Subject: bench thermo-shaker for our exchange blocks

Hello,

We sell molecular biology labs exchangeable metal blocks for microplates and tubes. We now need the bench machine for them: an orbital thermo-shaker that mixes, heats and cools one block at a time. We expect to build 3,000 a year, at a factory cost of no more than €550.

Users' methods call for a 3 mm circular orbit at 300 to 3,000 rpm, and every well must keep that diameter within 0.3 mm. A loaded block weighs 0.5 kg as a rule and 0.8 kg at most, with its centre of mass 20 mm above its underside. Temperature runs from 15 K below room to 90 °C, and a 0.5 kg block should warm by 5 K a minute. The machine should last 5,000 running hours and must not creep along the bench, loaded or bare.

The block's fit is fixed. It sits on a flat face of 120 x 73.5 mm. Its rear lip hooks under a ledge that ends 45 mm behind the middle, with 4 mm clear below. Its front catch snaps under a bar 42 mm ahead, into an opening 23 mm wide and 6.4 mm high, and may pull up with 150 N. Two contacts on the bar's front, 31.4 mm apart, read the block's code. Our heated lid takes 24 V from two two-pole pads, 51 mm apart and 101 mm behind the orbit's centre.

Benches are crowded: 240 mm wide, 360 mm long and 140 mm high at most. One person moves it, so 10 kg at most. It runs on 100 to 240 V from a detachable IEC cord and needs USB and RS-232. It gets splashed, and is wiped with water and 70% ethanol. IP21 and IEC 61010-1 apply.

We assemble in-house and have a machine shop and sheet-metal work. Outside we can buy mouldings in plastic and rubber, castings of all kinds, forgings, sintered parts, extrusions, springs, cut glass, printed parts, circuit boards and coatings.

Regards

## Design

**What 3,000 rpm does to a 3 mm orbit**

The throw is 1.5 mm and top speed is 314 rad/s, so everything on the platform sees 0.0015 x 314² = 148 m/s², fifteen times gravity. The heaviest block pushes sideways with 0.8 x 148 = 118 N, and it does so well above whatever carries it. That overturning load, the 140 mm of height and the cooling below room temperature shape the machine.

Cooling first. A heater alone can't go below room, and a compressor circuit would need hoses to a shaking platform. Peltier modules both heat and cool when the current is reversed. Their hot side needs a heat sink, which I would like to leave on the base. But to pass 100 W over a 50 mm copper strap with a 5 K drop takes 100 x 0.05 / (390 x 5) = 0.0026 m², or 2,600 mm² of copper, which won't flex. So the sink rides along and only wires cross the gap. The moving platform comes to about 1.1 kg.

**Where the height goes**

I stack motor, carrier, sink, modules and plate on one axis. The chassis top lies 56 mm over the bench, the carrier at 70, the sink at 80, and the block's face at 123. The latch bar tops out at 125.4 mm. A common motor 60 mm long would add 35 mm and put the face at 158 mm, so I buy a flat brushless motor 25 mm high with a through shaft. The power supply can't go underneath either: its 25.4 mm would bring the total to 151 mm. It goes in front, with the main board above it and the control panel sloping over both. That spends length, which I have.

**Keeping the platform level and square**

Four rubber posts would be the cheapest suspension. The platform's centre of mass is about 20 mm above the carrier's bearings and that of the block 69.5 mm, so the overturning moment is 1.1 x 148 x 0.020 + 118 x 0.0695 = 11.5 N m. On soft posts 20 mm across, 14 mm tall and 100 mm apart (about 90 N/mm each), that tilts the platform by 0.013 rad and moves wells 65 mm higher by 0.8 mm. The brief allows 0.3 mm.

So the carrier rides on three idler cranks with the motor's throw, on ball bearings. A single idler loses its grip on the platform's spin twice a turn, when its crank is in line with the centre. With three in a near-equilateral triangle, 56 mm out, one always has hold.

The moment lifts an idler with 11.5 / 0.084 = 137 N, and a third of the weight is only 6 N. Two springs under the chassis therefore pull the carrier down through posts. Each gives 28 N/mm x 9.5 mm = 266 N, which is 177 N on each idler, so none crosses its end play.

All seven bearings are 608s, which serves the cost aim. The upper idler bearings float 0.1 mm in O-rings: a carrier 65 K warmer than the chassis grows by 56.4 x 23e-6 x 65 = 0.08 mm at the idlers. The middle bearing is bonded into the carrier and can slide 1 mm each way on the eccentric's pin, so the idlers alone set the height.

**Balance**

Platform and usual block make 1.6 kg x 1.5 mm = 2,400 g mm. One counterweight right under the carrier, at 62 mm, would leave about 237 N x 47 mm = 11.1 N m of rocking. I use two: 5,000 g mm opposite the pin at 62 mm, and 2,500 g mm on the pin's side under the motor at 17.5 mm. Together they act like 2,500 g mm at 106 mm, close to the loaded platform's centre of mass at about 109 mm; pins and inner rings take up most of the remaining 100 g mm. Both weights are flat steel half discs, laser-cut.

A bare platform leaves about 780 g mm, or 77 N at top speed. Against that I add mass low down, a 20 mm steel ballast plate of a little over 2 kg, and stand the machine on gel feet.

The chassis is 10 mm steel plate. A machined casting could do its work, but plate needs no tool, adds useful mass and has its bearing seats bored in one set-up. The carrier must be light, so it is die-cast aluminium, 3 mm thick with ribs, and its four seats are also bored in one set-up.

**The thermal stack**

Two 40 mm modules, 50 W each, sit between a 10 mm aluminium plate and an extruded sink. Its 22 fins give 22 x 2 x 23 x 94 mm = 0.095 m², less a little for milled pockets. Four shoulder screws with disc springs press with 4 x 420 N on 3,200 mm², or 0.53 MPa, and keep pressing as the stack expands. Two 40 mm fans at the rear draw air through the fins, because a sheet bulkhead closes the other ways round. Bimetal cut-outs, 120 °C at the plate and 85 °C at the sink, are in series with the modules.

The frame that holds the block is glass-filled PBT. It insulates, resists ethanol, and takes ledge, bar and ribs in one moulding. Its rim ends 0.5 mm below the plate's top, so that the block touches metal. Its two contacts press on spring pins in the sink, and the frame lifts off without wires.

**Shell, spills and mains**

Folded sheet would need bosses, baffles and spill lips added by hand 3,000 times a year. Two aluminium die castings bring them in the shot and give an earthed enclosure. The upper casting has a dam round the platform's opening, the frame overhangs it, and a rubber kerb leaves a 1 mm running gap. A lip on the tub stands inside the cover's skirt. The panel is toughened glass over touch electrodes, with one filled joint to wipe across.

The bought 24 V supply is rated at 200 W. Modules at 100 W, the motor at its 3 A limit (72 W), fans and display need 176 W, which leaves 24 W for the logic and the heated lid. The switched and fused inlet has an earth screw of its own on the tub.

**Order of assembly**

Feet, fans, supply and ballast go into the tub. The drive is built on its chassis: bearings, motor with weights, cranks, carrier, thermal stack, then the springs, drawn up by their screws, and the bulkhead. It drops in as a unit on four M6 screws. Board, inlet and sockets follow. The cover is wired while held above the tub, then screwed from below. The frame goes on last.

**Check against the brief**

- Size: met, 215 x 323 x 125.5 mm of 240 x 360 x 140. Mass: met, 8.9 of 10 kg.
- Orbit: 3 mm by the throw. The floating bearings let a corner well stray about 0.12 mm each way, 0.24 mm on the diameter, which leaves 0.06 mm for errors of throw, bearing play and tilt. These must be added up; then to be tested, as is the speed range.
- 15 K below room: I estimate 21 to 26 K; to be tested. The modules and both cut-outs allow 90 °C; whether it gets there is to be tested.
- 5 K a minute: plate and block hold about 0.73 kg x 900 = 660 J/K, so 100 W gives 9 K a minute before losses. To be tested.
- 5,000 hours is 0.9 billion turns. The middle bearing carries 281 N with the heaviest block, and its rating of about 3.3 kN gives (3,300 / 281)³ = 1,600 million. The motor's two 6000 bearings, about 17 mm apart at best, each take (493 x 28.5 + 247 x 16 - 237 x 40) / 17 = 501 N with the usual block; (4,600 / 501)³ = 770 million is too few, so it needs stronger or wider-set ones. Idlers, motor, tie springs, moving wires and the sliding fit are to be tested.
- No creeping: to be tested, and the weakest point. The feet resonate at an estimated 500 to 1,200 rpm, inside the speed range, and balance is right for one block mass only. The push on the bench at resonance must be worked out first.
- Catch: the bar is joined along its back to the frame's 1.8 mm rim. At its front edge, 3.7 mm from the rim's middle, 150 N bends 23 mm of rim to 150 x 3.7 x 6 / (23 x 1.8²) = 45 MPa, against roughly 130 MPa for the cold plastic. To be worked out for hot plastic under lasting pull, and for 118 N sideways at each turn, then tested with the plate at 90 °C.
- Block: met, face 120 x 73.5, ledge at 45 with 4 clear, bar at 42 over 23 x 6.4, contacts 31.4 mm apart. Lid pads: met, 51 apart and 101 mm behind; the lid's wattage must be asked of the buyer. Cord and data: met, C14, USB B and D-sub 9.
- IP21: the air slots are under 6 mm wide; the drip test is to be done. IEC 61010-1 and wiping: to be tested. The plate's hot-surface mark isn't in the model yet.
- €550: not costed; parts, labour and tools must be added up before release. Common bearings, flat laser-cut steel, the extruded sink and the standard supply serve it.

design.py (build123d, millimetres) builds the pieces and their assembly, and ends with product, the parts list, where each made piece names the folder of its shop programs. Its other words: bodies: what moves as one, the first standing still; joins: how the copies of a body hold; joints: a tree, each at 0 in the pose drawn; holds_by: the pair that keeps a setting, or hand, or load; flexible: thin and springy; stops: copies that meet at the end of a range; loops: pins that close a linkage; springs: their two ends; cables: drawn only; order: each copy with the way it comes from, and how far; show: about six seconds of the product at work; in_place: wound, tied or threaded where it sits; carries: the load of its use; yearly: how many are made in a year; spec: the ratings, loads, sizes and flows of such a product. Part 1 of 2:

FILE: design.py
"""Orbital thermoshaker: a Peltier plate on three cranks, in a die-cast housing with a glass touch panel."""
import math
from functools import cache

from build123d import *


# Housing; the origin lies on the bench under the middle of the thermal plate
WALL, DRAFT, EDGE = 3, 1.5, 4.5
HALF_WIDTH, SIDE_LEAN = 107, 3  # at the seam
BOTTOM, SHOULDER, DECK, BAND = 9, 99, 105.5, 12
FLOOR, SEAM, SHADOW = BOTTOM + WALL, SHOULDER - BAND, 1
LIP_IN, LIP_T, LIP_H, LIP_PLAY = 1.6, 1.3, 3, 0.4  # the tub's lip stands up inside the cover's skirt, so that spills run past the seam
NOSE_Y, NOSE_Z, SLOPE, BLEND = -202.5, 66.5, 19, 40
NOSE_HALF, NOSE_R, CHAMFER, CHAMFER_LEAN = 78, 15, 41, 7
BILGE_X, BILGE_LEAN, BILGE_TAPER = 98.5, 12, 0.6  # the facet under the crease of each side
REAR, HEEL_Y, HEEL = 115, 79, 35
REAR_WALL = 4.5
GRIP_HALF, GRIP_DEPTH, GRIP_LIP, GRIP_R = 98, 34.5, 25, 14  # hand recess under the nose
VENT_X, VENT_L, VENT_W, VENT_Z, VENT_START = 29.2, 53, 2.5, (18.8, 24.5), -143
DECK_HALF, DECK_FRONT, DECK_R = 91, -83.5, 9
COVE = [(-0.5, 10.5), (1, 6), (3.3, 2.7), (6.5, 0)]  # height over the shoulder, and spread
SLOT_Y, SLOT_L, SLOT_W, SLOT_DEPTH = -78, 15, 2, 1.8
PAD_D, PAD_Z = 31, 4.5  # the pads stay 2 off the bench while a block is pressed on
FEET = [(x, y) for x in (-80, 80) for y in (-128, 62)]
FOOT_D, FOOT_H = 25, BOTTOM  # gel hemispheres, as the weight flattens them; they damp what a lighter or heavier block leaves unbalanced
WELLS = [(-78, -103), (78, -103), (-38, 68), (38, 68)]  # case screws
WELL_TOP, WELL_SOCKET, BOSS_D, BOSS_PLAY = 79, 1.5, 9, 0.7
INTAKES = [(x, -52) for x in range(-60, 61, 10)]  # in the floor
BAFFLES, BAFFLE_L = [(-135.5, 39), (-74.5, 21)], 124  # y and top of the walls that screen the power supply from the front vents and the intakes
FANS, OUTLETS, OUTLET_W = (-21, 21), [(-14, 23), (-7, 34), (0, 37), (7, 34), (14, 23)], 4.5  # on the rear wall; place and height of the slots behind each fan
PORT_Z, INLET_X, INLET_CUT, INLET_PITCH, ROCKER_Y = 60, -70, (47.5, 27.5), 40, 14  # IEC 60320 C14 inlet
POLES = (-3.5, 3.5)  # live and neutral, along the rocker's axis
INLET_PINS, SWITCH_TABS = [(7, -15.5), (-7, -15.5), (0, -11.5)], [(x, ROCKER_Y + y) for x in (4, -4) for y in POLES]  # live, neutral, earth; in and out
SOCKET_X, SOCKET_Z, SOCKET_PITCH, USB_CUT, D_CUT = 70, (-10, 11), 25, (18, 12), [(10.1, -5.7), (8.2, 5.7)]  # USB B and D-sub 9
TUB_STUDS, STUD_Z = [(-72, 88), (-86, 88), (-76, -84)], 29  # for the mains earth, the bonding wires and the clip of the mains cable
COVER_STUD = (-72, 98, 93)  # earth of the upper housing

# Panel: x across, y up the slope from the nose
PANEL = Plane((0, NOSE_Y, NOSE_Z), (1, 0, 0), Vector(0, 0, 1).rotate(Axis.X, SLOPE))
GLASS = [(75, 6.5), (92.5, 21.5), (95.7, 92)]  # corners of the right half
GLASS_R, GLASS_T, GLASS_PLAY, TAPE_T, BOARD_T = 2, 3, 0.3, 1, 1.6
BED = GLASS_T + TAPE_T
LEDGE = [(72, 10.5), (86, 22.5), (86, 89)]
SCREEN, SCREEN_Y = (96, 55, 1), 52.5  # round the 95 x 53: width, height and corner radius, as for the other cut rings
DISPLAY, DISPLAY_Y, DISPLAY_PLAY = (105.5, 67.2, 5), SCREEN_Y + 2.6, 0.5  # the standard 4.3 inch module, its wide margin to the rear
SQUARED = [(GLASS[-1][0] + GLASS_PLAY - GLASS_R - 0.1, GLASS[-1][1] + GLASS_PLAY - GLASS_R, BED),  # half length, y and depth of two passes of a cutter, along the rear of the glass
           (DISPLAY[0] / 2 + 1, DISPLAY_Y + DISPLAY[1] / 2 + DISPLAY_PLAY - GLASS_R, BED + WALL + 0.5)]  # and of the display
KEY_BOARD = [(71, 12.5), (84.5, 24), (84.5, 84)]
KEYS = [(x, y) for x in (-59, 59) for y in (22.5, 37, 52.5, 66)] + [(x, 17.5) for x in (-40.5, -23.7, 6.7, 23.7, 40.5)] + [(74.5, 75.5)]

# Drive
THROW = 1.5  # 3 mm orbit; as drawn the platform stands furthest forward
CHASSIS_Z, CHASSIS_T, BALLAST_T = 46, 10, 20
CHASSIS_TOP, BALLAST_Z = CHASSIS_Z + CHASSIS_T, CHASSIS_Z - BALLAST_T
CHASSIS_HALF, CHASSIS_FRONT, CHASSIS_REAR = 92, -70, 49.5
BALLAST_HALF, BALLAST_REAR, LEAD_WAY = 96, 48, (31, 14)  # x and width of the open way for the motor's leads
TONGUE_HALF, TONGUE_Y, AIRWAY = 66, -138, (100, 44)
BOLTS = [(x, y) for x in (-81, 81) for y in (-56, 22)]  # like all sizes of the chassis, from the motor's axis
IDLERS = [(-49, 28), (49, 28), (0, -56)]
BEARING_BORE, BEARING_D, BEARING_W, LIP_D, LEAD_IN = 8, 22, 7, 18, 0.5  # 608
SEAT_D, BONDED_SEAT_D = 21.99, 22.03  # M7 in the chassis; the carrier's middle seat
FLOAT_SEAT_D, FLOAT_GROOVE, FLOAT_CORD = 22.2, (24.4, 2), 1.5  # the idlers float 0.1 in O-rings in the carrier, which takes up heat growth and errors of pitch and throw
JOURNAL_D, JOURNAL_L, COLLAR_D, COLLAR_H, CRANK_D, CRANK_H = 7.98, 6.8, 11.5, 1, 15, 14
TOMMY_D, CRANK_ROOM = 4, 10  # a bar in the cross hole holds a crank or tie post while its screws are tightened
CRANK_Z, END_PLAY = CHASSIS_TOP, 1  # the idlers alone set the carrier's height; the middle bearing slides on the eccentric's pin, which takes up the scatter of the chassis plate
MOTOR_D, MOTOR_H, PILOT_D = 68, 25, 30
SHAFT_D, SHAFT_L, SHAFT_FLAT, SHAFT_SHOULDER = 10, 18, 4.5, 13
MOTOR_SCREWS = [(x, y) for x in (-17, 17) for y in (-17, 17)]
SINKING = (8, 4.5)  # counterbore for M4
HUB_D, HUB_FLANGE, HUB_DROP, HUB_BORE, SET_Z = 21.97, 24, 5, 14, 6  # heights from the cranks' lower shoulder
WEIGHT_R, WEIGHT_T, EYE_R, EYE_D, SET_HOLE = 46.5, 10, 17, 22, 5.3  # 5000 g mm, opposite the throw
LOW_R, LOW_T, LOW_EYE_R, LOW_GAP = 43.5, 6, 15, 0.5  # the lower weight, 2500 g mm, under the motor and on the side of the throw
LOW_Z = CHASSIS_Z - MOTOR_H - LOW_GAP - LOW_T
CARRIER_Z, CARRIER_H, CARRIER_HUB = CRANK_Z + CRANK_H, 10, 29.5
SINK_SCREWS = [(x, y) for x in (-61.5, 61.5) for y in (-41.5, 41.5)]
CHASSIS_STUDS, CARRIER_STUDS = [(78, -22), (58, -64), (-80, -18)], [(-26, -60), (26, -60)]  # for the earth strap, the clips of the platform's harness and the clip of the mains cable

# Two springs under the chassis pull the platform down on its idlers with 180 N each, against 135 N of lift at top speed
TIES, TIE_D, TIE_HOLE, TIE_ROOM = [(-65, 0), (65, 0)], 10, 15, 27
COIL_WIRE, COIL_D, COIL_TURNS, COIL_FREE, COIL_L, COIL_GAP = 3, 21, 5, 36.5, 26, 27  # length as it leans, and gap between the seats
COIL_SEAT, SPIGOT, TIE_FLANGE_T = (COIL_D + 0.4, 1.5), (COIL_D - 2 * COIL_WIRE - 0.4, 2), 6  # diameter and height of what centres each end
COIL_Z = CHASSIS_Z + COIL_SEAT[1] - COIL_GAP
TIE_L = CARRIER_Z - COIL_Z

# Thermal stack
PLATE, PLATE_R, PLATE_TOP, PLATE_T = (120, 73.5), 3, 123, 10
PELTIER, PELTIER_T, PELTIER_X = 40, 4, 24
NEST, NEST_DEPTH, RELIEF = PELTIER + 0.4, 0.5, 4
PLATE_Z = PLATE_TOP - PLATE_T
SINK_Z, SINK_TOP = CARRIER_Z + CARRIER_H, PLATE_Z + NEST_DEPTH - PELTIER_T
SINK_H = SINK_TOP - SINK_Z
SINK_HALF, SINK_L, SINK_BASE, SINK_LEG, FOOT_X, FOOT_T = 56, 94, 5.5, 3, 70, 4
FINS, FIN_T = [5.2 + 4.2 * n for n in range(11)], 1.8
SPOT_D, SPOT_Z, NOTCH_W = 10.4, SINK_H - SINK_BASE + 0.1, 10  # milled through the fins, for the stack screws and the spring pins
STACK_SCREWS = [(x, y) for x in (-PELTIER_X, PELTIER_X) for y in (-25, 25)]
WIRE_Y, WIRE_D = -25, 6
SENSOR, CUTOUT, CUTOUT_Y, POCKET = (3, 12, 2), (20, 7.5, 3.8), 25.7, 2
GUARDS = [(SINK_HALF, -22, 89), (SINK_HALF, -20, 97)]  # sensor and cut-out of the hot side, on the sink's leg
STEM_D, STEM_L, STEM_THREAD, PACK_D = 5, 16, 6, 10  # shoulder screws, tightened home on the plate
PACK_H = SINK_Z + SPOT_Z - 1 - (PLATE_Z - STEM_L)  # seven pairs of disc springs, drawn down from 7.7 to 6.1 for 420 N a screw; flat at 5.6
CORD, GROOVE_Z, GROOVE_W, GROOVE_DEPTH = 2, 6, 2.6, 1.3  # O-ring
SURROUND, SURROUND_ROOM, SURROUND_T = (*PLATE, PLATE_R), (92, 60, 2), 5
OPENING = (PLATE[0] + 3, SINK_L + 2 * THROW + 4, 2)  # in the deck
DAM, DAM_H = [size + 3.5 for size in OPENING[:2]] + [3.75], 2.5  # cast round the opening; it keeps spills out and places the kerb
KERB, KERB_ROOM, KERB_Y, KERB_T = (133, 115, 7), [size + 0.3 for size in DAM], -2, 3  # from the motor's axis; its top lies 1 under the orbiting frame

# Platform frame; heights from its broad top face
FRAME_Z, FRAME_WALL, SKIRT = 116, 2.5, 6.5
FLANGE, FLANGE_Y, FLANGE_R = (144, 125), -2, 10
RIM_H, RIM_T, RIM_GAP = PLATE_TOP - FRAME_Z - 0.5, 1.8, 0.25  # the plate stands proud, so that a block bears on it alone
RIM_Y = PLATE[1] / 2 + RIM_GAP + RIM_T
FRAME_SCREWS, SINKING_D = [(x, y) for x in (-50, 50) for y in (-42.5, 42.5)], 8
BRIDGE_HALF, BRIDGE_Y, BRIDGE_H, KNEE, LEAN = 20, -42, 9.4, 4.5, 10
CATCH = (23, 6.4)
RIB_X, RIB_T, RIB_Y = 28.7, 2.5, -44.3
HOOK_Y, HOOKS = 45, [(-35, 16), (0, 48), (35, 16)]  # rear ledge: middle and length of each part
CONTACT_X, CONTACT_W, CONTACT_T, CONTACT_H = 15.7, 5.8, 1, 8.6
CONTACT_Y = BRIDGE_Y + 0.8  # its back
TAIL_W, TAIL_L = 3, 4.5
PROBES, PROBE_D, PROBE_H = [(x, CONTACT_Y - CONTACT_T / 2) for x in (-CONTACT_X, CONTACT_X)], 4, FRAME_Z - TAIL_L - SINK_TOP  # spring pins under the tails: the frame lifts off without wires
TARGETS, TARGET, TARGET_PITCH = [(-25.5, 102.5), (25.5, 102.5)], (16, 7), 8  # contact pads for the heated cover

# Electrics
SUPPLY, SUPPLY_Y, SUPPLY_Z, SUPPLY_PLUG_H = (101.6, 50.8, 25.4), -105, FLOOR + 6, 11  # the standard 4 x 2 inch open frame
SUPPLY_SCREWS = [(x, y) for x in (-47.6, 47.6) for y in (-22.2, 22.2)]
BOARD, BOARD_Y, SPACER_H = (132, 66), -105, 5  # from the motor's axis
BOARD_SCREWS = [(x, y) for x in (-60, 0, 60) for y in (-27, 27)]
PLUGS = {"supply": (44, 26), "motor": (-34, 26), "Peltier": (25, 26), "Hall": (-61, 10), "sensors": (-61, -10), "fan": (61, 15), "cover": (61, 2), "serial": (61, -13),
         "keys": (-46, -29), "display": (-22, -29), "USB": (14, -29), "debug": (29, -29)}  # on the main board
KEY_PLUG = (77, 64)  # under the key board
FAN_S, FAN_T, FAN_BORE, FAN_HUB, FAN_FLANGE = 40, 20, 37.4, 22, 3.5
FAN_SCREWS = [(x, y) for x in (-16, 16) for y in (-16, 16)]
BULKHEAD, BULKHEAD_T = [(95, 13), (100.7, 40.5), (103.2, 95), (97, 95), (87, 101.5), (55, 101.5), (55, 79)], 1.5  # x and z of its right half
BULKHEAD_SCREWS = [(x, CHASSIS_Z + CHASSIS_T / 2) for x in (-80, 80)]
GROMMETS, GROMMET_HOLE = [(-86, 70), (80, 71)], 16
LEAD_NOTCH = (72, 98, 6)  # x, z and width: open at the top, for the leads of the cover's pads
CLIP_D, CLIP_W, CLIP_T, CLIP_LEGS, CLIP_REACH = 5, 10, 1.2, 2.6, 10.5
CLIP_AXIS = CLIP_D / 2 + CLIP_T
TAG_T, TAG_BARREL = 0.75, 3.3

# The inlet's switch, off: in each pole a sprung plunger sits in the jaw of a contact blade and throws it over centre; depths from the rocker's axis
ROCKER_Z, ROCKER_SWING, ROCKER_HEEL, PIVOT_D, PIVOT_L, SWITCH_PLAY = 1, 18, (8.2, -2), 2, 15, 0.1
SLEEVE_D, SLEEVE_L, SLEEVE_ROOM, BLADE_ROOM = 4.4, 9, (8.5, 5, 13), (13, 1.7, 20)
FULCRUM, BLADE_TILT, BLADE_HALF, BLADE_T, BLADE_NOTCH, JAW_HALF = 16, 20, 5.5, 1.5, 0.5, 2.2
CLICK_WIRE, CLICK_D, CLICK_FREE, CLICK_L = 0.3, 2.5, 9, 6  # the plunger's spring
PLUNGER_R, PLUNGER_L, NECK_D, NECK_L = 1.3, 7, 1.2, 2.5  # lengths from the centre of its ball
PLUNGER_REACH, JAW_Z = [FULCRUM * math.sin(math.radians(angle)) / math.sin(math.radians(BLADE_TILT + ROCKER_SWING / 2)) for angle in (BLADE_TILT, ROCKER_SWING / 2)]  # the ball, from axis and fulcrum
CLICK_Z = PLUNGER_L - PLUNGER_REACH

PITCH = {3: 0.5, 4: 0.7, 5: 0.8, 6: 1}
M3_THREAD, M4_THREAD, BOSS_THREAD, STACK_THREAD, BOLT_THREAD, TIE_THREAD = 5.5, 8, 10.5, 7.1, 11.5, 12.5  # depths of blind threads
UP = (Align.CENTER, Align.CENTER, Align.MIN)
DOWN = (Align.CENTER, Align.CENTER, Align.MAX)
BACK = Plane((0, REAR, SEAM), (1, 0, 0), Vector(0, 1, 0).rotate(Axis.X, -DRAFT))  # outside of the rear wall; its y points down
INLET_AT = BACK.location * Location((INLET_X, SEAM - PORT_Z, 0), (0, 0, 90))
ROCKER_AT = INLET_AT * Location((0, ROCKER_Y, ROCKER_Z), (0, -ROCKER_SWING / 2, 0))
CLICKS_AT = [ROCKER_AT * Pos(0, y, CLICK_Z) for y in POLES]
BLADES_AT = [INLET_AT * Location((0, ROCKER_Y + y, ROCKER_Z - FULCRUM), (0, BLADE_TILT, 0)) for y in POLES]
SOCKETS_AT = [BACK.location * Pos(SOCKET_X, SEAM - PORT_Z - z) for z in SOCKET_Z]
INLET_SCREWS = [INLET_AT * Pos(side * INLET_PITCH / 2, 0) for side in (-1, 1)]
SOCKET_SCREWS = [at * Pos(side * SOCKET_PITCH / 2, 0) for at in SOCKETS_AT for side in (-1, 1)]
FANS_AT = [BACK.location * Pos(x, SEAM - PORT_Z) for x in FANS]
EARTHS = [*[Location((x, y, STUD_Z), -90) for x, y in TUB_STUDS[:2]], Location(COVER_STUD, (180, 0, 90)),
          Pos(0, THROW) * Location((*CHASSIS_STUDS[0], CHASSIS_TOP), -90), Pos(*CARRIER_STUDS[0], SINK_Z)]  # on bare metal
CLIPS = [Location((*TUB_STUDS[2], STUD_Z), 180), Pos(0, THROW) * Location((*CHASSIS_STUDS[1], CHASSIS_TOP), -90), Pos(*CARRIER_STUDS[1], SINK_Z),
         Pos(0, THROW) * Pos(*CHASSIS_STUDS[2], CHASSIS_TOP)]


def tan(degrees):
    return math.tan(math.radians(degrees))


def both_halves(corners):
    return corners + [(-x, y) for x, y in reversed(corners)]


def outline(corners, radius):
    """A symmetric outline with round corners, from the corners of its right half."""
    with BuildSketch() as sketch:
        Polygon(*both_halves(corners), align=None)
        fillet(sketch.vertices(), radius)
    return sketch.sketch


def tapered(plane, width, height, radius, length, draft):
    """A rounded prism that stands on the plane and narrows by the draft (widens, if that is negative)."""
    with BuildPart() as prism:
        with BuildSketch(plane):
            RectangleRounded(width, height, radius)
        with BuildSketch(plane.offset(length)):
            less = abs(length) * tan(draft)
            RectangleRounded(width - 2 * less, height - 2 * less, radius - less if radius - less > 0.2 else radius)
        loft()
    return prism.part


def post(d, height, draft=DRAFT):
    """A drafted boss or core pin, d across at z = 0, that grows towards z = height."""
    wide = d / 2 + abs(height) * tan(draft)
    return Solid.make_cone(d / 2, wide, abs(height), Plane.XY if height > 0 else -Plane.XY)


def tapped(d, depth):
    """A blind thread from z = 0 down, with the drilled hole 1.6 pitches deeper and the drill's point."""
    core, end = (d - PITCH[d]) / 2, depth + 1.6 * PITCH[d]
    with BuildPart() as hole:
        with BuildSketch(Plane.XZ):
            Polygon((0, 0), (0, -end - core * tan(31)), (core, -end), (core, -depth), (d / 2, -depth), (d / 2, 0), align=None)
        revolve()
    return hole.part


@cache
def below(drop):
    """All that lies this far or more under the sloping front and the shoulder."""
    nose = PANEL.from_local_coords((0, -60, -drop))
    knee = nose.Y + (SHOULDER - drop - nose.Z) / tan(SLOPE)
    with BuildPart() as solid:
        with BuildSketch(Plane.YZ) as side:
            Polygon((nose.Y, -50), (180, -50), (180, SHOULDER - drop), (knee, SHOULDER - drop), (nose.Y, nose.Z), align=None)
            fillet(side.vertices().sort_by_distance((knee, SHOULDER, 0))[0], BLEND - drop)
        extrude(amount=170, both=True)
    return solid.part


@cache
def hull(inset, rear_inset=0):
    """The faceted body of both housing shells with its round edges, less inset all round."""
    facets = [Plane(PANEL.origin, z_dir=-PANEL.y_dir), Plane((0, 0, BOTTOM), z_dir=(0, 0, -1)), BACK.offset(-rear_inset), Plane((0, HEEL_Y, BOTTOM), z_dir=(0, tan(HEEL), -1))]
    for s in (-1, 1):
        facets += [Plane((s * HALF_WIDTH, 0, SEAM), z_dir=(s, 0, -tan(SIDE_LEAN))),
                   Plane((s * BILGE_X, 0, BOTTOM), z_dir=(s, tan(BILGE_TAPER), -tan(BILGE_LEAN))),
                   Plane(PANEL.origin + (s * NOSE_HALF, 0, 0), z_dir=Vector(s * tan(CHAMFER), -1, -tan(CHAMFER_LEAN) * math.hypot(1, tan(CHAMFER))).rotate(Axis.X, SLOPE))]
    with BuildPart() as body:
        add(below(EDGE))
        for facet in facets:
            split(bisect_by=facet.offset(-EDGE), keep=Keep.BOTTOM)
        fillet(body.faces().filter_by(facets[0])[0].edges().sort_by(SortBy.LENGTH)[:2], NOSE_R - EDGE)
        offset(amount=EDGE - inset)
    return body.part


def over_rim(inset, height):
    """The tub's top, less inset all round, raised straight up."""
    top = [face for face in (hull(inset) & below(BAND + SHADOW)).faces() if face.normal_at().Z > 0.9]
    first, *rest = [Solid.extrude(Pos(0, 0, -0.5) * face, (0, 0, height + 0.5)) for face in top]
    return first.fuse(*rest)


def grip(grow, half_width):
    """The hand recess, square to the panel."""
    with BuildPart() as recess:
        with BuildSketch(PANEL.offset(grow - GRIP_LIP)):
            RectangleRounded(2 * half_width, 2 * (GRIP_DEPTH + grow), GRIP_R + grow)
        extrude(amount=-70)
        fillet(recess.faces().sort_by(Axis(PANEL.origin, PANEL.z_dir))[-1].edges(), 5 + grow)
    return recess.part


def front_cores():
    """What the front slide forms: four vent slots."""
    return [tapered(Plane((x, VENT_START, z), (1, 0, 0), (0, -1, 0)), VENT_L - 0.4, VENT_W - 0.4, 1, 14, -DRAFT) for x in (-VENT_X, VENT_X) for z in VENT_Z]


def rear_cores():
    """What the rear slide forms: air outlets and the cut-outs for inlet and sockets."""
    holes = [(fan + x, PORT_Z, OUTLET_W, h) for fan in FANS for x, h in OUTLETS] + [(INLET_X, PORT_Z, *INLET_CUT), (SOCKET_X, PORT_Z + SOCKET_Z[0], *USB_CUT)]
    with BuildPart() as d_sub:
        for rise in (0, 8):
            with BuildSketch(Plane(SOCKETS_AT[1]).offset(rise - REAR_WALL - 1)):
                add(outline(D_CUT, 2))
                offset(amount=rise * tan(3))
        loft()
    return [d_sub.part] + [tapered(Plane((x, REAR - 7, z), (1, 0, 0), (0, 1, 0)), w, h, 1.5, 9, -3) for x, z, w, h in holes]


def intake_cores():
    return [tapered(Plane((x, y, FLOOR + 1)), 4, 36, 1.5, -WALL - 2, -3) for x, y in INTAKES]


@cache
def lower_casting():
    bolts = [(x, y + THROW) for x, y in BOLTS]
    with BuildPart() as room:
        add(hull(WALL, REAR_WALL - WALL))
        add(grip(WALL, HALF_WIDTH), mode=Mode.SUBTRACT)
        with Locations(*[(x, y, WELL_TOP) for x, y in WELLS]):
            add(post(BOSS_D + 5.5, BOTTOM - WELL_TOP), mode=Mode.SUBTRACT)
        with Locations(*[(x, y, BALLAST_Z) for x, y in bolts]):
            add(post(12, BOTTOM - BALLAST_Z, 2), mode=Mode.SUBTRACT)
        for x, y in bolts:  # ribs tie the chassis bosses to the side walls
            add(tapered(Plane((x + math.copysign(12, x), y, BOTTOM)), 24, 3.5, 1, BALLAST_Z - BOTTOM - 3, 2), mode=Mode.SUBTRACT)
        with Locations(*[(x, y + SUPPLY_Y, SUPPLY_Z) for x, y in SUPPLY_SCREWS]):
            add(post(6.5, BOTTOM - SUPPLY_Z, 3), mode=Mode.SUBTRACT)
        with Locations(*[(x, y, STUD_Z) for x, y in TUB_STUDS]):
            add(post(BOSS_D, BOTTOM - STUD_Z, 2), mode=Mode.SUBTRACT)
        for y, top in BAFFLES:
            add(tapered(Plane((0, y, BOTTOM)), BAFFLE_L, 2.2 + 2 * (top - BOTTOM) * tan(DRAFT), 1, top - BOTTOM, DRAFT), mode=Mode.SUBTRACT)
    with BuildPart() as tub:
        add(hull(0))
        add(below(BAND + SHADOW), mode=Mode.INTERSECT)
        add(grip(0, GRIP_HALF), mode=Mode.SUBTRACT)
        with Locations(*[(x, y, PAD_Z) for x, y in FEET]):
            add(post(PAD_D, BOTTOM + 2 - PAD_Z, 8))
        fillet(tub.faces().group_by(Axis.Z)[0].edges(), 1.5)
        add(room.part, mode=Mode.SUBTRACT)
        add(over_rim(LIP_IN, LIP_H) - over_rim(LIP_IN + LIP_T, LIP_H + 1))
        with Locations(*[(x, y, FOOT_H) for x, y in FEET]):
            add(post(FOOT_D + 0.4, -FOOT_H, 3), mode=Mode.SUBTRACT)
        with Locations(*[(x, y, WELL_TOP - WELL_SOCKET) for x, y in WELLS]):
            add(post(BOSS_D + 2 * BOSS_PLAY, 2, 3), mode=Mode.SUBTRACT)
            with Locations((0, 0, -WALL)):
                add(post(BOSS_D + 0.5, -WELL_TOP), mode=Mode.SUBTRACT)
        with Locations(*[(x, y, BALLAST_Z - 12) for x, y in bolts]):
            add(post(3.6, 13, 2), mode=Mode.SUBTRACT)
        add(front_cores() + rear_cores() + intake_cores(), mode=Mode.SUBTRACT)
    return tub.part


def make_lower_housing():
    with BuildPart() as tub:
        add(lower_casting())
        with Locations(*[(x, y + THROW, BALLAST_Z) for x, y in BOLTS]):
            add(tapped(6, BOLT_THREAD), mode=Mode.SUBTRACT)
        with Locations(*[(x, y, STUD_Z) for x, y in TUB_STUDS]):
            add(tapped(4, M4_THREAD), mode=Mode.SUBTRACT)
        with Locations(*[(x, y, WELL_TOP) for x, y in WELLS]):
            Hole(2.5, 6)
        with Locations(*[(x, y + SUPPLY_Y, SUPPLY_Z) for x, y in SUPPLY_SCREWS]):
            add(tapped(3, M3_THREAD), mode=Mode.SUBTRACT)
        with Locations(*INLET_SCREWS, *SOCKET_SCREWS):
            Hole(1.5, REAR_WALL + 0.5)
        with Locations(*FANS_AT), Locations(*FAN_SCREWS):
            Hole(2.1, REAR_WALL + 0.5)
    return tub.part


def deck(inset):
    """The raised deck with its cove, which runs out at the rear wall."""
    with BuildPart() as solid:
        for height, spread in COVE:
            with BuildSketch(Plane((0, DECK_FRONT - spread + inset / 2, SHOULDER + height - inset))):
                RectangleRounded(2 * (DECK_HALF + spread) - inset, 3 * REAR, DECK_R + spread / 2, align=UP[1:])
        loft()
        extrude(solid.faces().sort_by(Axis.Z)[0], amount=EDGE - 1)
        split(bisect_by=Plane((0, REAR - 0.1 - 1.2 * inset, SHOULDER - EDGE), z_dir=(0, 1, tan(DRAFT))), keep=Keep.BOTTOM)
        fillet(solid.faces().sort_by(Axis.Z)[-1].edges(), 1.5)
    return solid.part


def panel_core(corners, radius, depth):
    """A drafted recess in the slope, with this outline and some play; the rear wall is cast upright, and meets the outline at the surface."""
    *front, (x, y) = corners
    with BuildPart() as recess:
        for rise in (0, depth + 2):
            with BuildSketch(PANEL.offset(rise - depth)):
                add(outline([*front, (x, y + (rise - depth - 1.2) * tan(SLOPE))], radius))
                offset(amount=GLASS_PLAY + rise * tan(2))
        loft()
    return recess.part


def top_cores():
    """What the die forms from above: the bed of the glass, its window, the platform's opening and holes for the contact pads."""
    return [panel_core(GLASS, GLASS_R, BED), panel_core(LEDGE, 3, BED + WALL + 0.5),
            tapered(Plane((0, THROW, DECK - WALL - 0.5)), *OPENING, WALL + DAM_H + 1, -2),
            *[tapered(Plane((x, y, DECK - WALL - 0.5)), TARGET[0] - 2.1, TARGET[1] - 2.1, 2, WALL + 1, -2) for x, y in TARGETS]]


@cache
def upper_casting():
    plan = [(NOSE_HALF - 3, NOSE_Y + 7), (HALF_WIDTH - 4, NOSE_Y + 33), (HALF_WIDTH - 2, -105), (HALF_WIDTH - 2, REAR - 2.2)]
    with BuildPart() as room:
        with BuildSketch(Plane.XY.offset(53)):
            add(outline(plan, 4))
        extrude(amount=60, taper=DRAFT)
        add(below(WALL), mode=Mode.INTERSECT)
        fillet([edge for edge in room.edges() if edge.bounding_box().min.Z > 54], 1.5)
        add(deck(WALL))
        with BuildSketch(PANEL):  # the ledge under the glass
            with Locations((0, GLASS[-1][1] / 2 - 8)):
                Rectangle(240, GLASS[-1][1] + 26)
        extrude(amount=-BED - WALL, taper=25, mode=Mode.SUBTRACT)
        with Locations(*[(x, y, WELL_TOP - WELL_SOCKET) for x, y in WELLS]):
            add(post(BOSS_D, DECK - WELL_TOP), mode=Mode.SUBTRACT)
        with Locations(COVER_STUD):
            add(post(BOSS_D, DECK - COVER_STUD[2]), mode=Mode.SUBTRACT)
    with BuildPart() as cover:
        add(hull(0))
        add(below(BAND), mode=Mode.SUBTRACT)
        add(over_rim(LIP_IN - LIP_PLAY, LIP_H), mode=Mode.SUBTRACT)
        add(deck(0))
        add(tapered(Plane((0, THROW, DECK)), *DAM, DAM_H, 2))
        add(room.part, mode=Mode.SUBTRACT)
        with Locations(*[(x, y, WELL_TOP - WELL_SOCKET) for x, y in WELLS]):
            add(post(BOSS_D, SHOULDER - WELL_TOP - 1))
            with Locations((0, 0, 8)):
                add(post(2.5, -9, 2), mode=Mode.SUBTRACT)
        add(tapered(Plane((0, SLOT_Y, DECK - SLOT_DEPTH)), SLOT_L, SLOT_W, 0.9, 3, -3), mode=Mode.SUBTRACT)
        add(top_cores(), mode=Mode.SUBTRACT)
    return cover.part


def make_upper_housing():
    with BuildPart() as cover:
        add(upper_casting())
        for half, y, depth in SQUARED:
            with BuildSketch(PANEL):
                SlotCenterPoint((0, y), (half, y), 2 * GLASS_R)
            extrude(amount=-depth, mode=Mode.SUBTRACT)
        with Locations(*[Location((x, y, WELL_TOP - WELL_SOCKET), (180, 0, 0)) for x, y in WELLS]):
            add(tapped(4, BOSS_THREAD), mode=Mode.SUBTRACT)
        with Locations(EARTHS[2]):
            add(tapped(4, M4_THREAD), mode=Mode.SUBTRACT)
    return cover.part


def make_panel_glass():
    with BuildPart() as glass:
        with BuildSketch():
            add(outline(GLASS, GLASS_R))
        extrude(amount=GLASS_T)
    return glass.part


def make_panel_tape():
    """Black mounting foam behind the glass, open over the display."""
    with BuildPart() as tape:
        with BuildSketch():
            add(outline(GLASS, GLASS_R))
            with Locations((0, SCREEN_Y)):
                RectangleRounded(*SCREEN, mode=Mode.SUBTRACT)
        extrude(amount=TAPE_T)
    return tape.part


def make_key_board():
    with BuildPart() as board:
        with BuildSketch() as sketch:
            Polygon(*both_halves(KEY_BOARD), align=None)
            with Locations((0, DISPLAY_Y + DISPLAY[1] / 2)):
                Rectangle(DISPLAY[0] + 2 * DISPLAY_PLAY, 2 * (DISPLAY[1] + DISPLAY_PLAY), mode=Mode.SUBTRACT)
            fillet(sketch.vertices(), 1)
        extrude(amount=BOARD_T)
    return board.part


def make_main_board():
    with BuildPart() as board:
        with BuildSketch():
            RectangleRounded(*BOARD, 3)
            with Locations(*BOARD_SCREWS):
                Circle(1.6, mode=Mode.SUBTRACT)
        extrude(amount=BOARD_T)
    return board.part


def make_kerb():
    """The black ring round the dam of the deck's opening."""
    with BuildPart() as kerb:
        with BuildSketch():
            with Locations((0, KERB_Y)):
                RectangleRounded(*KERB)
            RectangleRounded(*KERB_ROOM, mode=Mode.SUBTRACT)
        extrude(amount=KERB_T)
    return kerb.part


def latch_cores():
    """What the frame's two slides form: the catch under the bridge, and the hollows under the rear ledge."""
    pockets = [(0, -1, *CATCH)] + [(x, 1, length - 4, RIM_H - FRAME_WALL) for x, length in HOOKS]
    cores = []
    for x, way, width, height in pockets:
        with BuildPart() as core:
            for reach in (0, 40):
                with BuildSketch(Plane.XZ.offset(-way * (RIM_Y + reach))):
                    with Locations((x, 0)):
                        Rectangle(width + 2 * reach * tan(1), height + reach * tan(1), align=UP[1:])
            loft()
        cores.append(core.part)
    return cores


def make_platform_frame():
    seat = SINK_TOP - FRAME_Z
    face = [(BRIDGE_Y, 0), (BRIDGE_Y + 0.1, KNEE), (BRIDGE_Y + 0.1 + (BRIDGE_H - KNEE) * tan(LEAN), BRIDGE_H)]
    with BuildPart() as bridge:
        with BuildSketch(Plane.YZ):
            Polygon((1 - RIM_Y, 0), (1.5 - RIM_Y, RIM_H), (0.3 - RIM_Y, BRIDGE_H), *reversed(face), align=None)
        extrude(amount=BRIDGE_HALF + 1, both=True)
        add(tapered(Plane((0, BRIDGE_Y, 0)), 2 * BRIDGE_HALF, 30, 1, BRIDGE_H + 1, 1), mode=Mode.INTERSECT)
        with BuildSketch(Plane.YZ.offset(CONTACT_X), Plane.YZ.offset(-CONTACT_X)):  # beds of the contacts
            Polygon((BRIDGE_Y - 2, 0), *[(y + CONTACT_Y - BRIDGE_Y, z) for y, z in face], (BRIDGE_Y - 2, BRIDGE_H), align=None)
        extrude(amount=CONTACT_W / 2 + 0.1, both=True, mode=Mode.SUBTRACT)
    with BuildPart() as rib:
        with BuildSketch(Plane.YZ) as side:
            Polygon((RIB_Y, 0), (1 - RIM_Y, 0), (1 - RIM_Y, RIM_H), (RIB_Y + 0.5, RIM_H), align=None)
            fillet(side.vertices().sort_by_distance((RIB_Y, RIM_H, 0))[0], 3.5)
        extrude(amount=RIB_T, both=True)
        add(tapered(Plane((0, RIB_Y, 0)), RIB_T, 20, 0.5, RIM_H + 1, 1), mode=Mode.INTERSECT)
    with BuildPart() as frame:
        add(tapered(Plane((0, FLANGE_Y, -SKIRT)), *FLANGE, FLANGE_R, SKIRT, 1))
        fillet(frame.faces().sort_by(Axis.Z)[-1].edges(), 1)
        add(tapered(Plane((0, FLANGE_Y, -SKIRT)), FLANGE[0] - 2 * FRAME_WALL, FLANGE[1] - 2 * FRAME_WALL, FLANGE_R - FRAME_WALL, SKIRT - FRAME_WALL, 1), mode=Mode.SUBTRACT)
        add(tapered(Plane.XY, PLATE[0] + 2 * (RIM_GAP + RIM_T), 2 * RIM_Y, PLATE_R + RIM_T, RIM_H, 1))
        add(bridge.part)
        with Locations((-RIB_X, 0), (RIB_X, 0)):
            add(rib.part)
        for x, length in HOOKS:
            add(tapered(Plane((x, (HOOK_Y + RIM_Y - 1) / 2, 0)), length, HOOK_Y - RIM_Y + 1, 0.6, RIM_H, 1))
        with Locations(*[(x, y, seat) for x, y in FRAME_SCREWS]):
            add(post(SINKING_D + 3.2, -seat - 1, 1))
            with Locations((0, 0, FRAME_WALL)):
                add(post(SINKING_D, 15, 1), mode=Mode.SUBTRACT)
            Hole(1.7, 2 * FRAME_WALL)
        add(tapered(Plane.XY.offset(RIM_H), *[size + 2 * RIM_GAP - 0.1 for size in PLATE], PLATE_R + RIM_GAP, seat - RIM_H, -0.6), mode=Mode.SUBTRACT)
        for z, grow in ((-0.8, 0), (-FRAME_WALL, 0.5), (seat, 0.6)):  # lead-in for the O-ring
            with BuildSketch(Plane.XY.offset(z)):
                RectangleRounded(*[size + 2 * (RIM_GAP + grow) for size in PLATE], PLATE_R + RIM_GAP + grow)
        loft(ruled=True, mode=Mode.SUBTRACT)
        with Locations(*PROBES):
            Box(TAIL_W + 0.3, CONTACT_T + 0.3, FRAME_WALL, align=DOWN, mode=Mode.SUBTRACT)
        add(latch_cores(), mode=Mode.SUBTRACT)
    return frame.part


def make_contact():
    """A gilded strip; its back lies on y = 0 and its shoulders on z = 0."""
    top = Vector(0, KNEE) + Vector(0, CONTACT_H - KNEE).rotate(Axis.Z, -LEAN)
    with BuildPart() as contact:
        with BuildSketch(Plane.YZ):
            with BuildLine():
                FilletPolyline((0, -TAIL_L), (0, KNEE), top, radius=CONTACT_T)
                offset(amount=CONTACT_T, side=Side.LEFT)
            make_face()
        extrude(amount=CONTACT_W / 2, both=True)
        with Locations(*[(side * (TAIL_W + CONTACT_W) / 2, 0) for side in (-1, 1)]):
            Box(CONTACT_W, 4 * CONTACT_T, TAIL_L, align=DOWN, mode=Mode.SUBTRACT)
    return contact.part


def make_thermal_plate():
    with BuildPart() as plate:
        with BuildSketch():
            RectangleRounded(*PLATE, PLATE_R)
        extrude(amount=PLATE_T)
        with BuildSketch(Plane.XY.offset(GROOVE_Z)):
            Rectangle(PLATE[0] + 2, PLATE[1] + 2)
            RectangleRounded(*[size - 2 * GROOVE_DEPTH for size in PLATE], PLATE_R - GROOVE_DEPTH, mode=Mode.SUBTRACT)
        extrude(amount=GROOVE_W / 2, both=True, mode=Mode.SUBTRACT)
        with BuildSketch():  # nests that place the modules
            with GridLocations(2 * PELTIER_X, 0, 2, 1):
                Rectangle(NEST, NEST)
                with GridLocations(NEST - 0.7 * RELIEF, NEST - 0.7 * RELIEF, 2, 2):
                    Circle(RELIEF / 2)
        extrude(amount=NEST_DEPTH, mode=Mode.SUBTRACT)
        with BuildSketch():  # beds of sensor and cut-out
            for (width, length, _), y in ((SENSOR, 0), (CUTOUT, CUTOUT_Y)):
                with Locations((0, y)):
                    RectangleRounded(width + 2, length + 2, RELIEF / 2 + 0.1)
        extrude(amount=POCKET, mode=Mode.SUBTRACT)
        with Locations(*[Location((x, y, 0), (180, 0, 0)) for x, y in STACK_SCREWS]):
            add(tapped(4, STACK_THREAD), mode=Mode.SUBTRACT)
    return plate.part


def make_surround():
    """Closed-cell foam round the Peltier modules, drawn unsqueezed; it covers the plate's underside against dew."""
    with BuildPart() as foam:
        with BuildSketch():
            RectangleRounded(*SURROUND)
            RectangleRounded(*SURROUND_ROOM, mode=Mode.SUBTRACT)
        extrude(amount=SURROUND_T)
    return foam.part


def sink_section(stock=0):
    """Corners of the extrusion: base on top, fins hanging from it, and a leg with a foot at each side."""
    root, inner = SINK_H - SINK_BASE, SINK_HALF - SINK_LEG
    fins = [corner for x in FINS for corner in ((x - FIN_T / 2, root), (x - FIN_T / 2 + 0.2, 1), (x + FIN_T / 2 - 0.2, 1), (x + FIN_T / 2, root))]
    return both_halves(fins + [(inner, root), (inner, -stock), (FOOT_X, -stock), (FOOT_X, FOOT_T), (SINK_HALF, FOOT_T), (SINK_HALF, SINK_H + stock)])


def make_heat_sink():
    with BuildPart() as sink:
        with BuildSketch(Plane.XZ):
            Polygon(*sink_section(), align=None)
        extrude(amount=SINK_L / 2, both=True)
        with BuildSketch():
            with Locations(*STACK_SCREWS):
                Circle(SPOT_D / 2)
            for x, y in PROBES:
                SlotCenterPoint((x, -SINK_L / 2), (x, y), NOTCH_W)
        extrude(amount=SPOT_Z, mode=Mode.SUBTRACT)
        for places, d in ((STACK_SCREWS, STEM_D + 0.2), ([(0, WIRE_Y)], WIRE_D), (PROBES, PROBE_D), (FRAME_SCREWS, 3)):
            with Locations(*[(x, y, SINK_H) for x, y in places]):
                Hole(d / 2, SINK_BASE)
        for places, d in ((SINK_SCREWS, 4.5), (TIES, 5.5)):
            with Locations(*[(x, y, FOOT_T) for x, y in places]):
                Hole(d / 2, FOOT_T)
    return sink.part


@cache
def carrier_casting():
    seats, web, front, rear = [(0, 0), *IDLERS], CARRIER_H - WALL, SINK_SCREWS[::2], SINK_SCREWS[1::2]
    with BuildPart() as carrier:
        with BuildSketch(Plane.XY.offset(CARRIER_H)):
            add(outline([(13, -73), (FOOT_X + 1, -48), (FOOT_X + 1, SINK_L / 2)], 6))
        extrude(amount=-WALL, taper=3)
        rim = carrier.edges()
        ribs = [((0, 0), end, 3.2) for end in IDLERS] + [(*ends, 3.2) for ends in [*zip(IDLERS, rear), *zip(front, TIES)]] + [(IDLERS[2], end, 5) for end in front]
        for start, end, width in ribs:
            run = Vector(end) - Vector(start)
            add(tapered(Plane(Vector(*start, web) + run / 2, run, (0, 0, -1)), run.length, width, 1, web - 1, 3))
        with Locations(*seats):
            add(post(CARRIER_HUB, web, 3))
        with Locations(*SINK_SCREWS, *CARRIER_STUDS):
            add(post(8.5, web, 3))
        with Locations(*TIES):
            add(post(TIE_D, web, 3))
        fillet(carrier.edges().filter_by_position(Axis.Z, web - 0.1, web + 0.1) - rim, 1)
        with Locations(*[(x, y, web) for x, y in SINK_SCREWS + CARRIER_STUDS]):
            add(post(2.5, -web, 2), mode=Mode.SUBTRACT)
        with Locations(*[(x, y, CARRIER_H) for x, y in TIES]):
            add(post(5.4, -CARRIER_H, 2), mode=Mode.SUBTRACT)
        with Locations(*[(x, y, BEARING_W - 0.4) for x, y in seats]):
            add(post(BEARING_D - 1.6, 0.4 - BEARING_W, 3), mode=Mode.SUBTRACT)
        with Locations(*[(x, y, CARRIER_H) for x, y in seats]):
            add(post(LIP_D - 0.4, -WALL - 1, 3), mode=Mode.SUBTRACT)
    return carrier.part


def bearing_seat(d):
    """From z = 0 down, with a lead-in."""
    return turned((0, 0), (0, -BEARING_W), (d / 2, -BEARING_W), (d / 2, -LEAD_IN), (d / 2 + LEAD_IN, 0))


def make_carrier():
    with BuildPart() as carrier:
        add(carrier_casting())
        for places, d in ((IDLERS, FLOAT_SEAT_D), ([(0, 0)], BONDED_SEAT_D)):
            with Locations(*places):
                add(bearing_seat(d), rotation=(180, 0, 0), mode=Mode.SUBTRACT)
        with Locations(*[(x, y, BEARING_W / 2) for x, y in IDLERS]):
            Cylinder(FLOAT_GROOVE[0] / 2, FLOAT_GROOVE[1], mode=Mode.SUBTRACT)
        with Locations(*SINK_SCREWS, *CARRIER_STUDS):
            Hole(2)
    return carrier.part


def chassis_outline():
    with BuildSketch() as sketch:
        add(outline([(TONGUE_HALF, TONGUE_Y), (TONGUE_HALF, CHASSIS_FRONT), (CHASSIS_HALF, CHASSIS_FRONT), (CHASSIS_HALF, CHASSIS_REAR)], 4))
        with Locations((0, BOARD_Y)):
            RectangleRounded(*AIRWAY, 5, mode=Mode.SUBTRACT)
    return sketch.sketch


def make_chassis():
    with BuildPart() as chassis:
        extrude(chassis_outline(), amount=CHASSIS_T)
        with Locations((0, 0, CHASSIS_T)):
            Hole(PILOT_D / 2)
            with Locations(*IDLERS):
                Hole(LIP_D / 2)
                add(bearing_seat(SEAT_D), mode=Mode.SUBTRACT)
            with Locations(*MOTOR_SCREWS):
                CounterBoreHole(2.25, SINKING[0] / 2, SINKING[1])
            with Locations(*BOLTS):
                Hole(3.3)
            with Locations(*[(x, y + BOARD_Y) for x, y in BOARD_SCREWS]):
                Hole(1.5)
            with Locations(*CHASSIS_STUDS):
                Hole(2)
        with Locations(*[Location((x, y, 0), (180, 0, 0)) for x, y in TIES]):
            CounterBoreHole(TIE_HOLE / 2, COIL_SEAT[0] / 2, COIL_SEAT[1])
        with Locations(*[Location((x, CHASSIS_REAR, CHASSIS_T / 2), (-90, 0, 0)) for x, _ in BULKHEAD_SCREWS]):
            add(tapped(4, M4_THREAD), mode=Mode.SUBTRACT)
    return chassis.part


def ballast_outline():
    """Motor, lower weight, springs and leads all drop into it from above."""
    with BuildSketch() as sketch:
        add(outline([(BALLAST_HALF, CHASSIS_FRONT), (BALLAST_HALF, BALLAST_REAR)], 4))
        Circle(MOTOR_D / 2 + 2, mode=Mode.SUBTRACT)
        add(split(Circle(LOW_R + 2, mode=Mode.PRIVATE), Plane.XZ, mode=Mode.PRIVATE), mode=Mode.SUBTRACT)
        SlotCenterPoint((0, 0), TIES[1], TIE_ROOM, mode=Mode.SUBTRACT)
        with Locations((LEAD_WAY[0], 0)):
            Rectangle(LEAD_WAY[1], 1 - CHASSIS_FRONT, align=(Align.CENTER, Align.MAX), mode=Mode.SUBTRACT)
        fillet(sketch.vertices().filter_by(lambda corner: abs(corner.X) < LOW_R + 2), 2)
    return sketch.sketch


def make_ballast():
    with BuildPart() as ballast:
        extrude(ballast_outline(), amount=BALLAST_T)
        with Locations(*BOLTS):
            Hole(3.3)
        with Locations(*IDLERS):
            Hole(CRANK_ROOM / 2)
    return ballast.part


def journal(length):
    """A collar for a bearing's inner ring, with its face on z = 0, and the journal above it."""
    with BuildPart() as pin:
        Cylinder(JOURNAL_D / 2, length, align=UP)
        chamfer(pin.edges().sort_by(Axis.Z)[-1], 0.3)
        Cylinder(COLLAR_D / 2, COLLAR_H, align=DOWN)
    return pin.part


def make_crank():
    ends = [Rot(180, 0, 0), Pos(0, -THROW, CRANK_H)]
    with BuildPart() as crank:
        with Locations((0, 0, COLLAR_H)):
            Cylinder(CRANK_D / 2, CRANK_H - 2 * COLLAR_H, align=UP)
        with Locations(*ends):
            add(journal(JOURNAL_L))
            with Locations((0, 0, JOURNAL_L)):
                add(tapped(4, M4_THREAD), mode=Mode.SUBTRACT)
        with Locations(Location((0, 0, CRANK_H / 2), (0, 90, 0))):
            Hole(TOMMY_D / 2)
    return crank.part


def make_eccentric():
    shoulder, top, bore = SET_Z + WEIGHT_T / 2, CRANK_H - END_PLAY - COLLAR_H, HUB_BORE - HUB_DROP
    with BuildPart() as hub:
        with BuildSketch(Plane.XZ):
            Polygon((SHAFT_D / 2, -HUB_DROP), (HUB_D / 2 - 0.5, -HUB_DROP), (HUB_D / 2, 1 - HUB_DROP), (HUB_D / 2, shoulder), (HUB_FLANGE / 2, shoulder), (HUB_FLANGE / 2, top),
                    (0, top), (0, bore + SHAFT_D / 2 * tan(20)), (SHAFT_D / 2, bore), align=None)
        revolve()
        with Locations((0, -THROW, CRANK_H - END_PLAY)):
            add(journal(BEARING_W + 2 * END_PLAY))
        with Locations((0, -THROW, CRANK_H + BEARING_W + END_PLAY)):
            add(tapped(4, M4_THREAD), mode=Mode.SUBTRACT)
        with Locations(Location((0, 0, SET_Z), (90, 0, 0))):
            Cylinder(2.5, HUB_D, align=UP, mode=Mode.SUBTRACT)
    return hub.part


def weight_outline(radius, eye):
    """Half a disc towards +y, on a round eye."""
    with BuildSketch() as sketch:
        Circle(radius)
        split(bisect_by=Plane.XZ, keep=Keep.BOTTOM)
        Circle(eye)
        fillet(sketch.vertices().filter_by_position(Axis.Y, -0.1, 0.1), 3)
    return sketch.sketch


def make_counterweight():
    """Balances the platform with a block of 0.5 kg, and the lower weight as well."""
    with BuildPart() as weight:
        extrude(weight_outline(WEIGHT_R, EYE_R), amount=WEIGHT_T)
        Hole(EYE_D / 2)
        with Locations(Location((0, 0, WEIGHT_T / 2), (90, 0, 0))):
            Cylinder(SET_HOLE / 2, EYE_R + 1, align=UP, mode=Mode.SUBTRACT)
    return weight.part


def make_lower_weight():
    """Cancels the couple that the counterweight leaves, since that turns lower than the load."""
    with BuildPart() as weight:
        extrude(weight_outline(LOW_R, LOW_EYE_R), amount=LOW_T)
        Hole(SHAFT_D / 2)
        with Locations(Location((0, 0, LOW_T / 2), (90, 0, 0))):
            Cylinder(1.5, LOW_EYE_R + 1, align=UP, mode=Mode.SUBTRACT)
    return weight.part


def make_tie_post():
    """Hangs from the carrier through the chassis; the spring stands on its flange, at z = 0."""
    with BuildPart() as tie:
        add(turned((0, -TIE_FLANGE_T), (COIL_D / 2, -TIE_FLANGE_T), (COIL_D / 2, 0), (SPIGOT[0] / 2, 0), (SPIGOT[0] / 2, SPIGOT[1]), (TIE_D / 2, SPIGOT[1]), (TIE_D / 2, TIE_L), (0, TIE_L)))
        with Locations((0, 0, TIE_L)):
            add(tapped(5, TIE_THREAD), mode=Mode.SUBTRACT)
        with Locations(Location((0, 0, -TIE_FLANGE_T / 2), (90, 0, 0))):
            Hole(TOMMY_D / 2)
    return tie.part

def make_tie_spring():
    return make_ring(COIL_D - 2 * COIL_WIRE, COIL_D, COIL_L)


def make_bulkhead():
    """Shuts the housing off behind the platform, so that the fans draw their air through the fins."""
    with BuildPart() as bulkhead:
        with BuildSketch():
            add(outline(BULKHEAD, 2))
            for places, d in ((BULKHEAD_SCREWS, 4.5), (GROMMETS, GROMMET_HOLE)):
                with Locations(*places):
                    Circle(d / 2, mode=Mode.SUBTRACT)
            x, z, width = LEAD_NOTCH
            SlotCenterPoint((x, z + width), (x, z), width, mode=Mode.SUBTRACT)
        extrude(amount=BULKHEAD_T)
    return bulkhead.part


# Bought parts


def turned(*corners):
    with BuildPart() as part:
        with BuildSketch(Plane.XZ):
            Polygon(*corners, align=None)
        revolve()
    return part.part


def make_ring(bore, d, height):
    return turned((bore / 2, 0), (d / 2, 0), (d / 2, height), (bore / 2, height))


def make_inner_ring():
    with BuildPart() as ring:
        add(make_ring(BEARING_BORE, 12.5, BEARING_W))
        chamfer(ring.edges().filter_by(GeomType.CIRCLE).group_by(SortBy.RADIUS)[0], 0.3)
    return ring.part


def make_screw(d, length, head, key, top, depth):
    """A socket screw; head is the half section of its head, from the shank outwards."""
    with BuildPart() as screw:
        add(turned((0, -length), (d / 2, -length), *head, (0, top)))
        with BuildSketch(Plane.XY.offset(top)):
            RegularPolygon(key / 2, 6, major_radius=False)
        extrude(amount=-depth, mode=Mode.SUBTRACT)
    return screw.part


def make_cap_screw(d, length):
    r, key = {3: (2.75, 2.5), 4: (3.5, 3), 5: (4.25, 4), 6: (5, 5)}[d]
    return make_screw(d, length, [(d / 2, 0), (r, 0), (r, d)], key, d, 0.55 * d)


def make_button_screw(d, length):
    return make_screw(d, length, [(d / 2, 0), (0.95 * d, 0), (0.95 * d, 0.1 * d), (0.75 * d, 0.38 * d), (0.42 * d, 0.55 * d)], d / 2 + 0.5, 0.55 * d, 0.33 * d)


def make_stack_screw():
    """The shoulder's end lies on z = 0."""
    return make_screw(4, STEM_THREAD, [(2, 0), (STEM_D / 2 - 0.01, 0), (STEM_D / 2 - 0.01, STEM_L), (4.5, STEM_L), (4.5, STEM_L + 4)], 2.5, STEM_L + 4, 2.5)


def make_fan_screw():
    with BuildPart() as screw:
        add(turned((0, -13), (0.4, -13), (1.95, -9.9), (1.95, 0), (3.7, 0), (3.7, 1.9), (2.45, 3.2), (0, 3.2)))
        with Locations((0, 0, 3.2)), PolarLocations(0, 2, angular_range=180):
            Box(4, 0.9, 1.8, align=DOWN, mode=Mode.SUBTRACT)
    return screw.part


def make_seat_ring():
    with BuildPart() as ring:
        Torus((BEARING_D + FLOAT_CORD) / 2, FLOAT_CORD / 2)
    return ring.part


def make_probe():
    """The insulating bush of a spring pin; its flange lies on z = 0."""
    return turned((0.8, -7), (PROBE_D / 2 - 0.02, -7), (PROBE_D / 2 - 0.02, 0), (2.75, 0), (2.75, 0.6), (0.8, 0.6))


def make_probe_pin():
    """As the contact presses it in, by 1 of its 1.8 of travel."""
    return turned((0, -10), (0.8, -10), (0.8, PROBE_H - 0.6), (1.5, PROBE_H - 0.6), (1.5, PROBE_H), (0, PROBE_H))


def make_jack_post():
    with BuildPart() as jack:
        with BuildSketch():
            RegularPolygon(2.5, 6, major_radius=False, rotation=30)
        extrude(amount=5)
        Cylinder(1.5, 6, align=DOWN)
        with Locations((0, 0, 5)):
            Hole(1.4, 4)  # tapped 4-40 UNC
    return jack.part


def make_foot():
    with BuildPart() as foot:
        Sphere(FOOT_D / 2)
        Box(FOOT_D + 1, FOOT_D + 1, FOOT_H, align=DOWN, mode=Mode.INTERSECT)
    return foot.part


def make_clip():
    """A P-clip; the cable runs along y over the origin and the screw stands at +x."""
    loop, bend, upper = CLIP_D / 2 + CLIP_T / 2, 1 + CLIP_T / 2, CLIP_LEGS - CLIP_T / 2
    fall = math.degrees(math.asin((CLIP_AXIS - upper - bend) / (loop + bend)))
    heel, end = (loop + bend) * math.cos(math.radians(fall)), CLIP_REACH + CLIP_W / 2
    with BuildPart() as clip:
        with BuildLine(Plane.XZ):
            Line((end, CLIP_T / 2), (0, CLIP_T / 2))
            CenterArc((0, CLIP_AXIS), loop, -90, -270 - fall)
            CenterArc((heel, upper + bend), bend, 180 - fall, 90 + fall)
            Line((heel, upper), (end, upper))
        with BuildSketch(Plane((end, 0, CLIP_T / 2), (0, 1, 0), (-1, 0, 0))):
            Rectangle(CLIP_W, CLIP_T)
        sweep()
        with Locations((CLIP_REACH, 0)):
            Hole(2.2)
        fillet(clip.edges().filter_by(Axis.Z).group_by(Axis.X)[-1], 4)
    return clip.part


def make_grommet():
    """Its sheet lies under z = 0."""
    with BuildPart() as grommet:
        with Locations((0, 0, 1), (0, 0, -BULKHEAD_T - 1)):
            Cylinder(10.5, 2)
        fillet(grommet.edges(), 0.8)
        Cylinder(GROMMET_HOLE / 2, BULKHEAD_T, align=DOWN)
        Hole(6)
    return grommet.part


def make_block(size, align=UP):
    with BuildPart() as block:
        Box(*size, align=align)
    return block.part


def make_motor():
    """The flange lies on z = 0."""
    with BuildPart() as motor:
        add(turned((0, -MOTOR_H), (MOTOR_D / 2, -MOTOR_H), (MOTOR_D / 2, 0), (PILOT_D / 2 - 0.02, 0), (PILOT_D / 2 - 0.02, 2), (0, 2)))
        Hole(SHAFT_D / 2 + 0.02)
        with Locations(*MOTOR_SCREWS):
            Hole(2, 8)
    return motor.part


def make_motor_shaft():
    """Each end has a shoulder and a flat; the flats face opposite ways."""
    r, collar, low, top = SHAFT_D / 2 - 0.01, SHAFT_SHOULDER / 2, -MOTOR_H - LOW_GAP, CHASSIS_T - HUB_DROP
    with BuildPart() as shaft:
        add(turned((0, low - LOW_T), (r, low - LOW_T), (r, low), (collar, low), (collar, -MOTOR_H - 0.1), (r, -MOTOR_H - 0.1), (r, 2.1), (collar, 2.1), (collar, top), (r, top), (r, SHAFT_L), (0, SHAFT_L)))
        for side, end, length in ((-1, SHAFT_L, 12), (1, low, LOW_T)):
            with Locations((0, side * (SHAFT_FLAT + 1), end)):
                Box(SHAFT_D, 2, length, align=DOWN, mode=Mode.SUBTRACT)
    return shaft.part


def make_o_ring():
    """As stretched round the plate."""
    inset = 2 * GROOVE_DEPTH - CORD
    path = RectangleRounded(PLATE[0] - inset, PLATE[1] - inset, PLATE_R - inset / 2).wire()
    with BuildPart() as ring:
        with BuildSketch(Plane(path @ 0, z_dir=path % 0)):
            Circle(CORD / 2)
        sweep(path=path)
    return ring.part
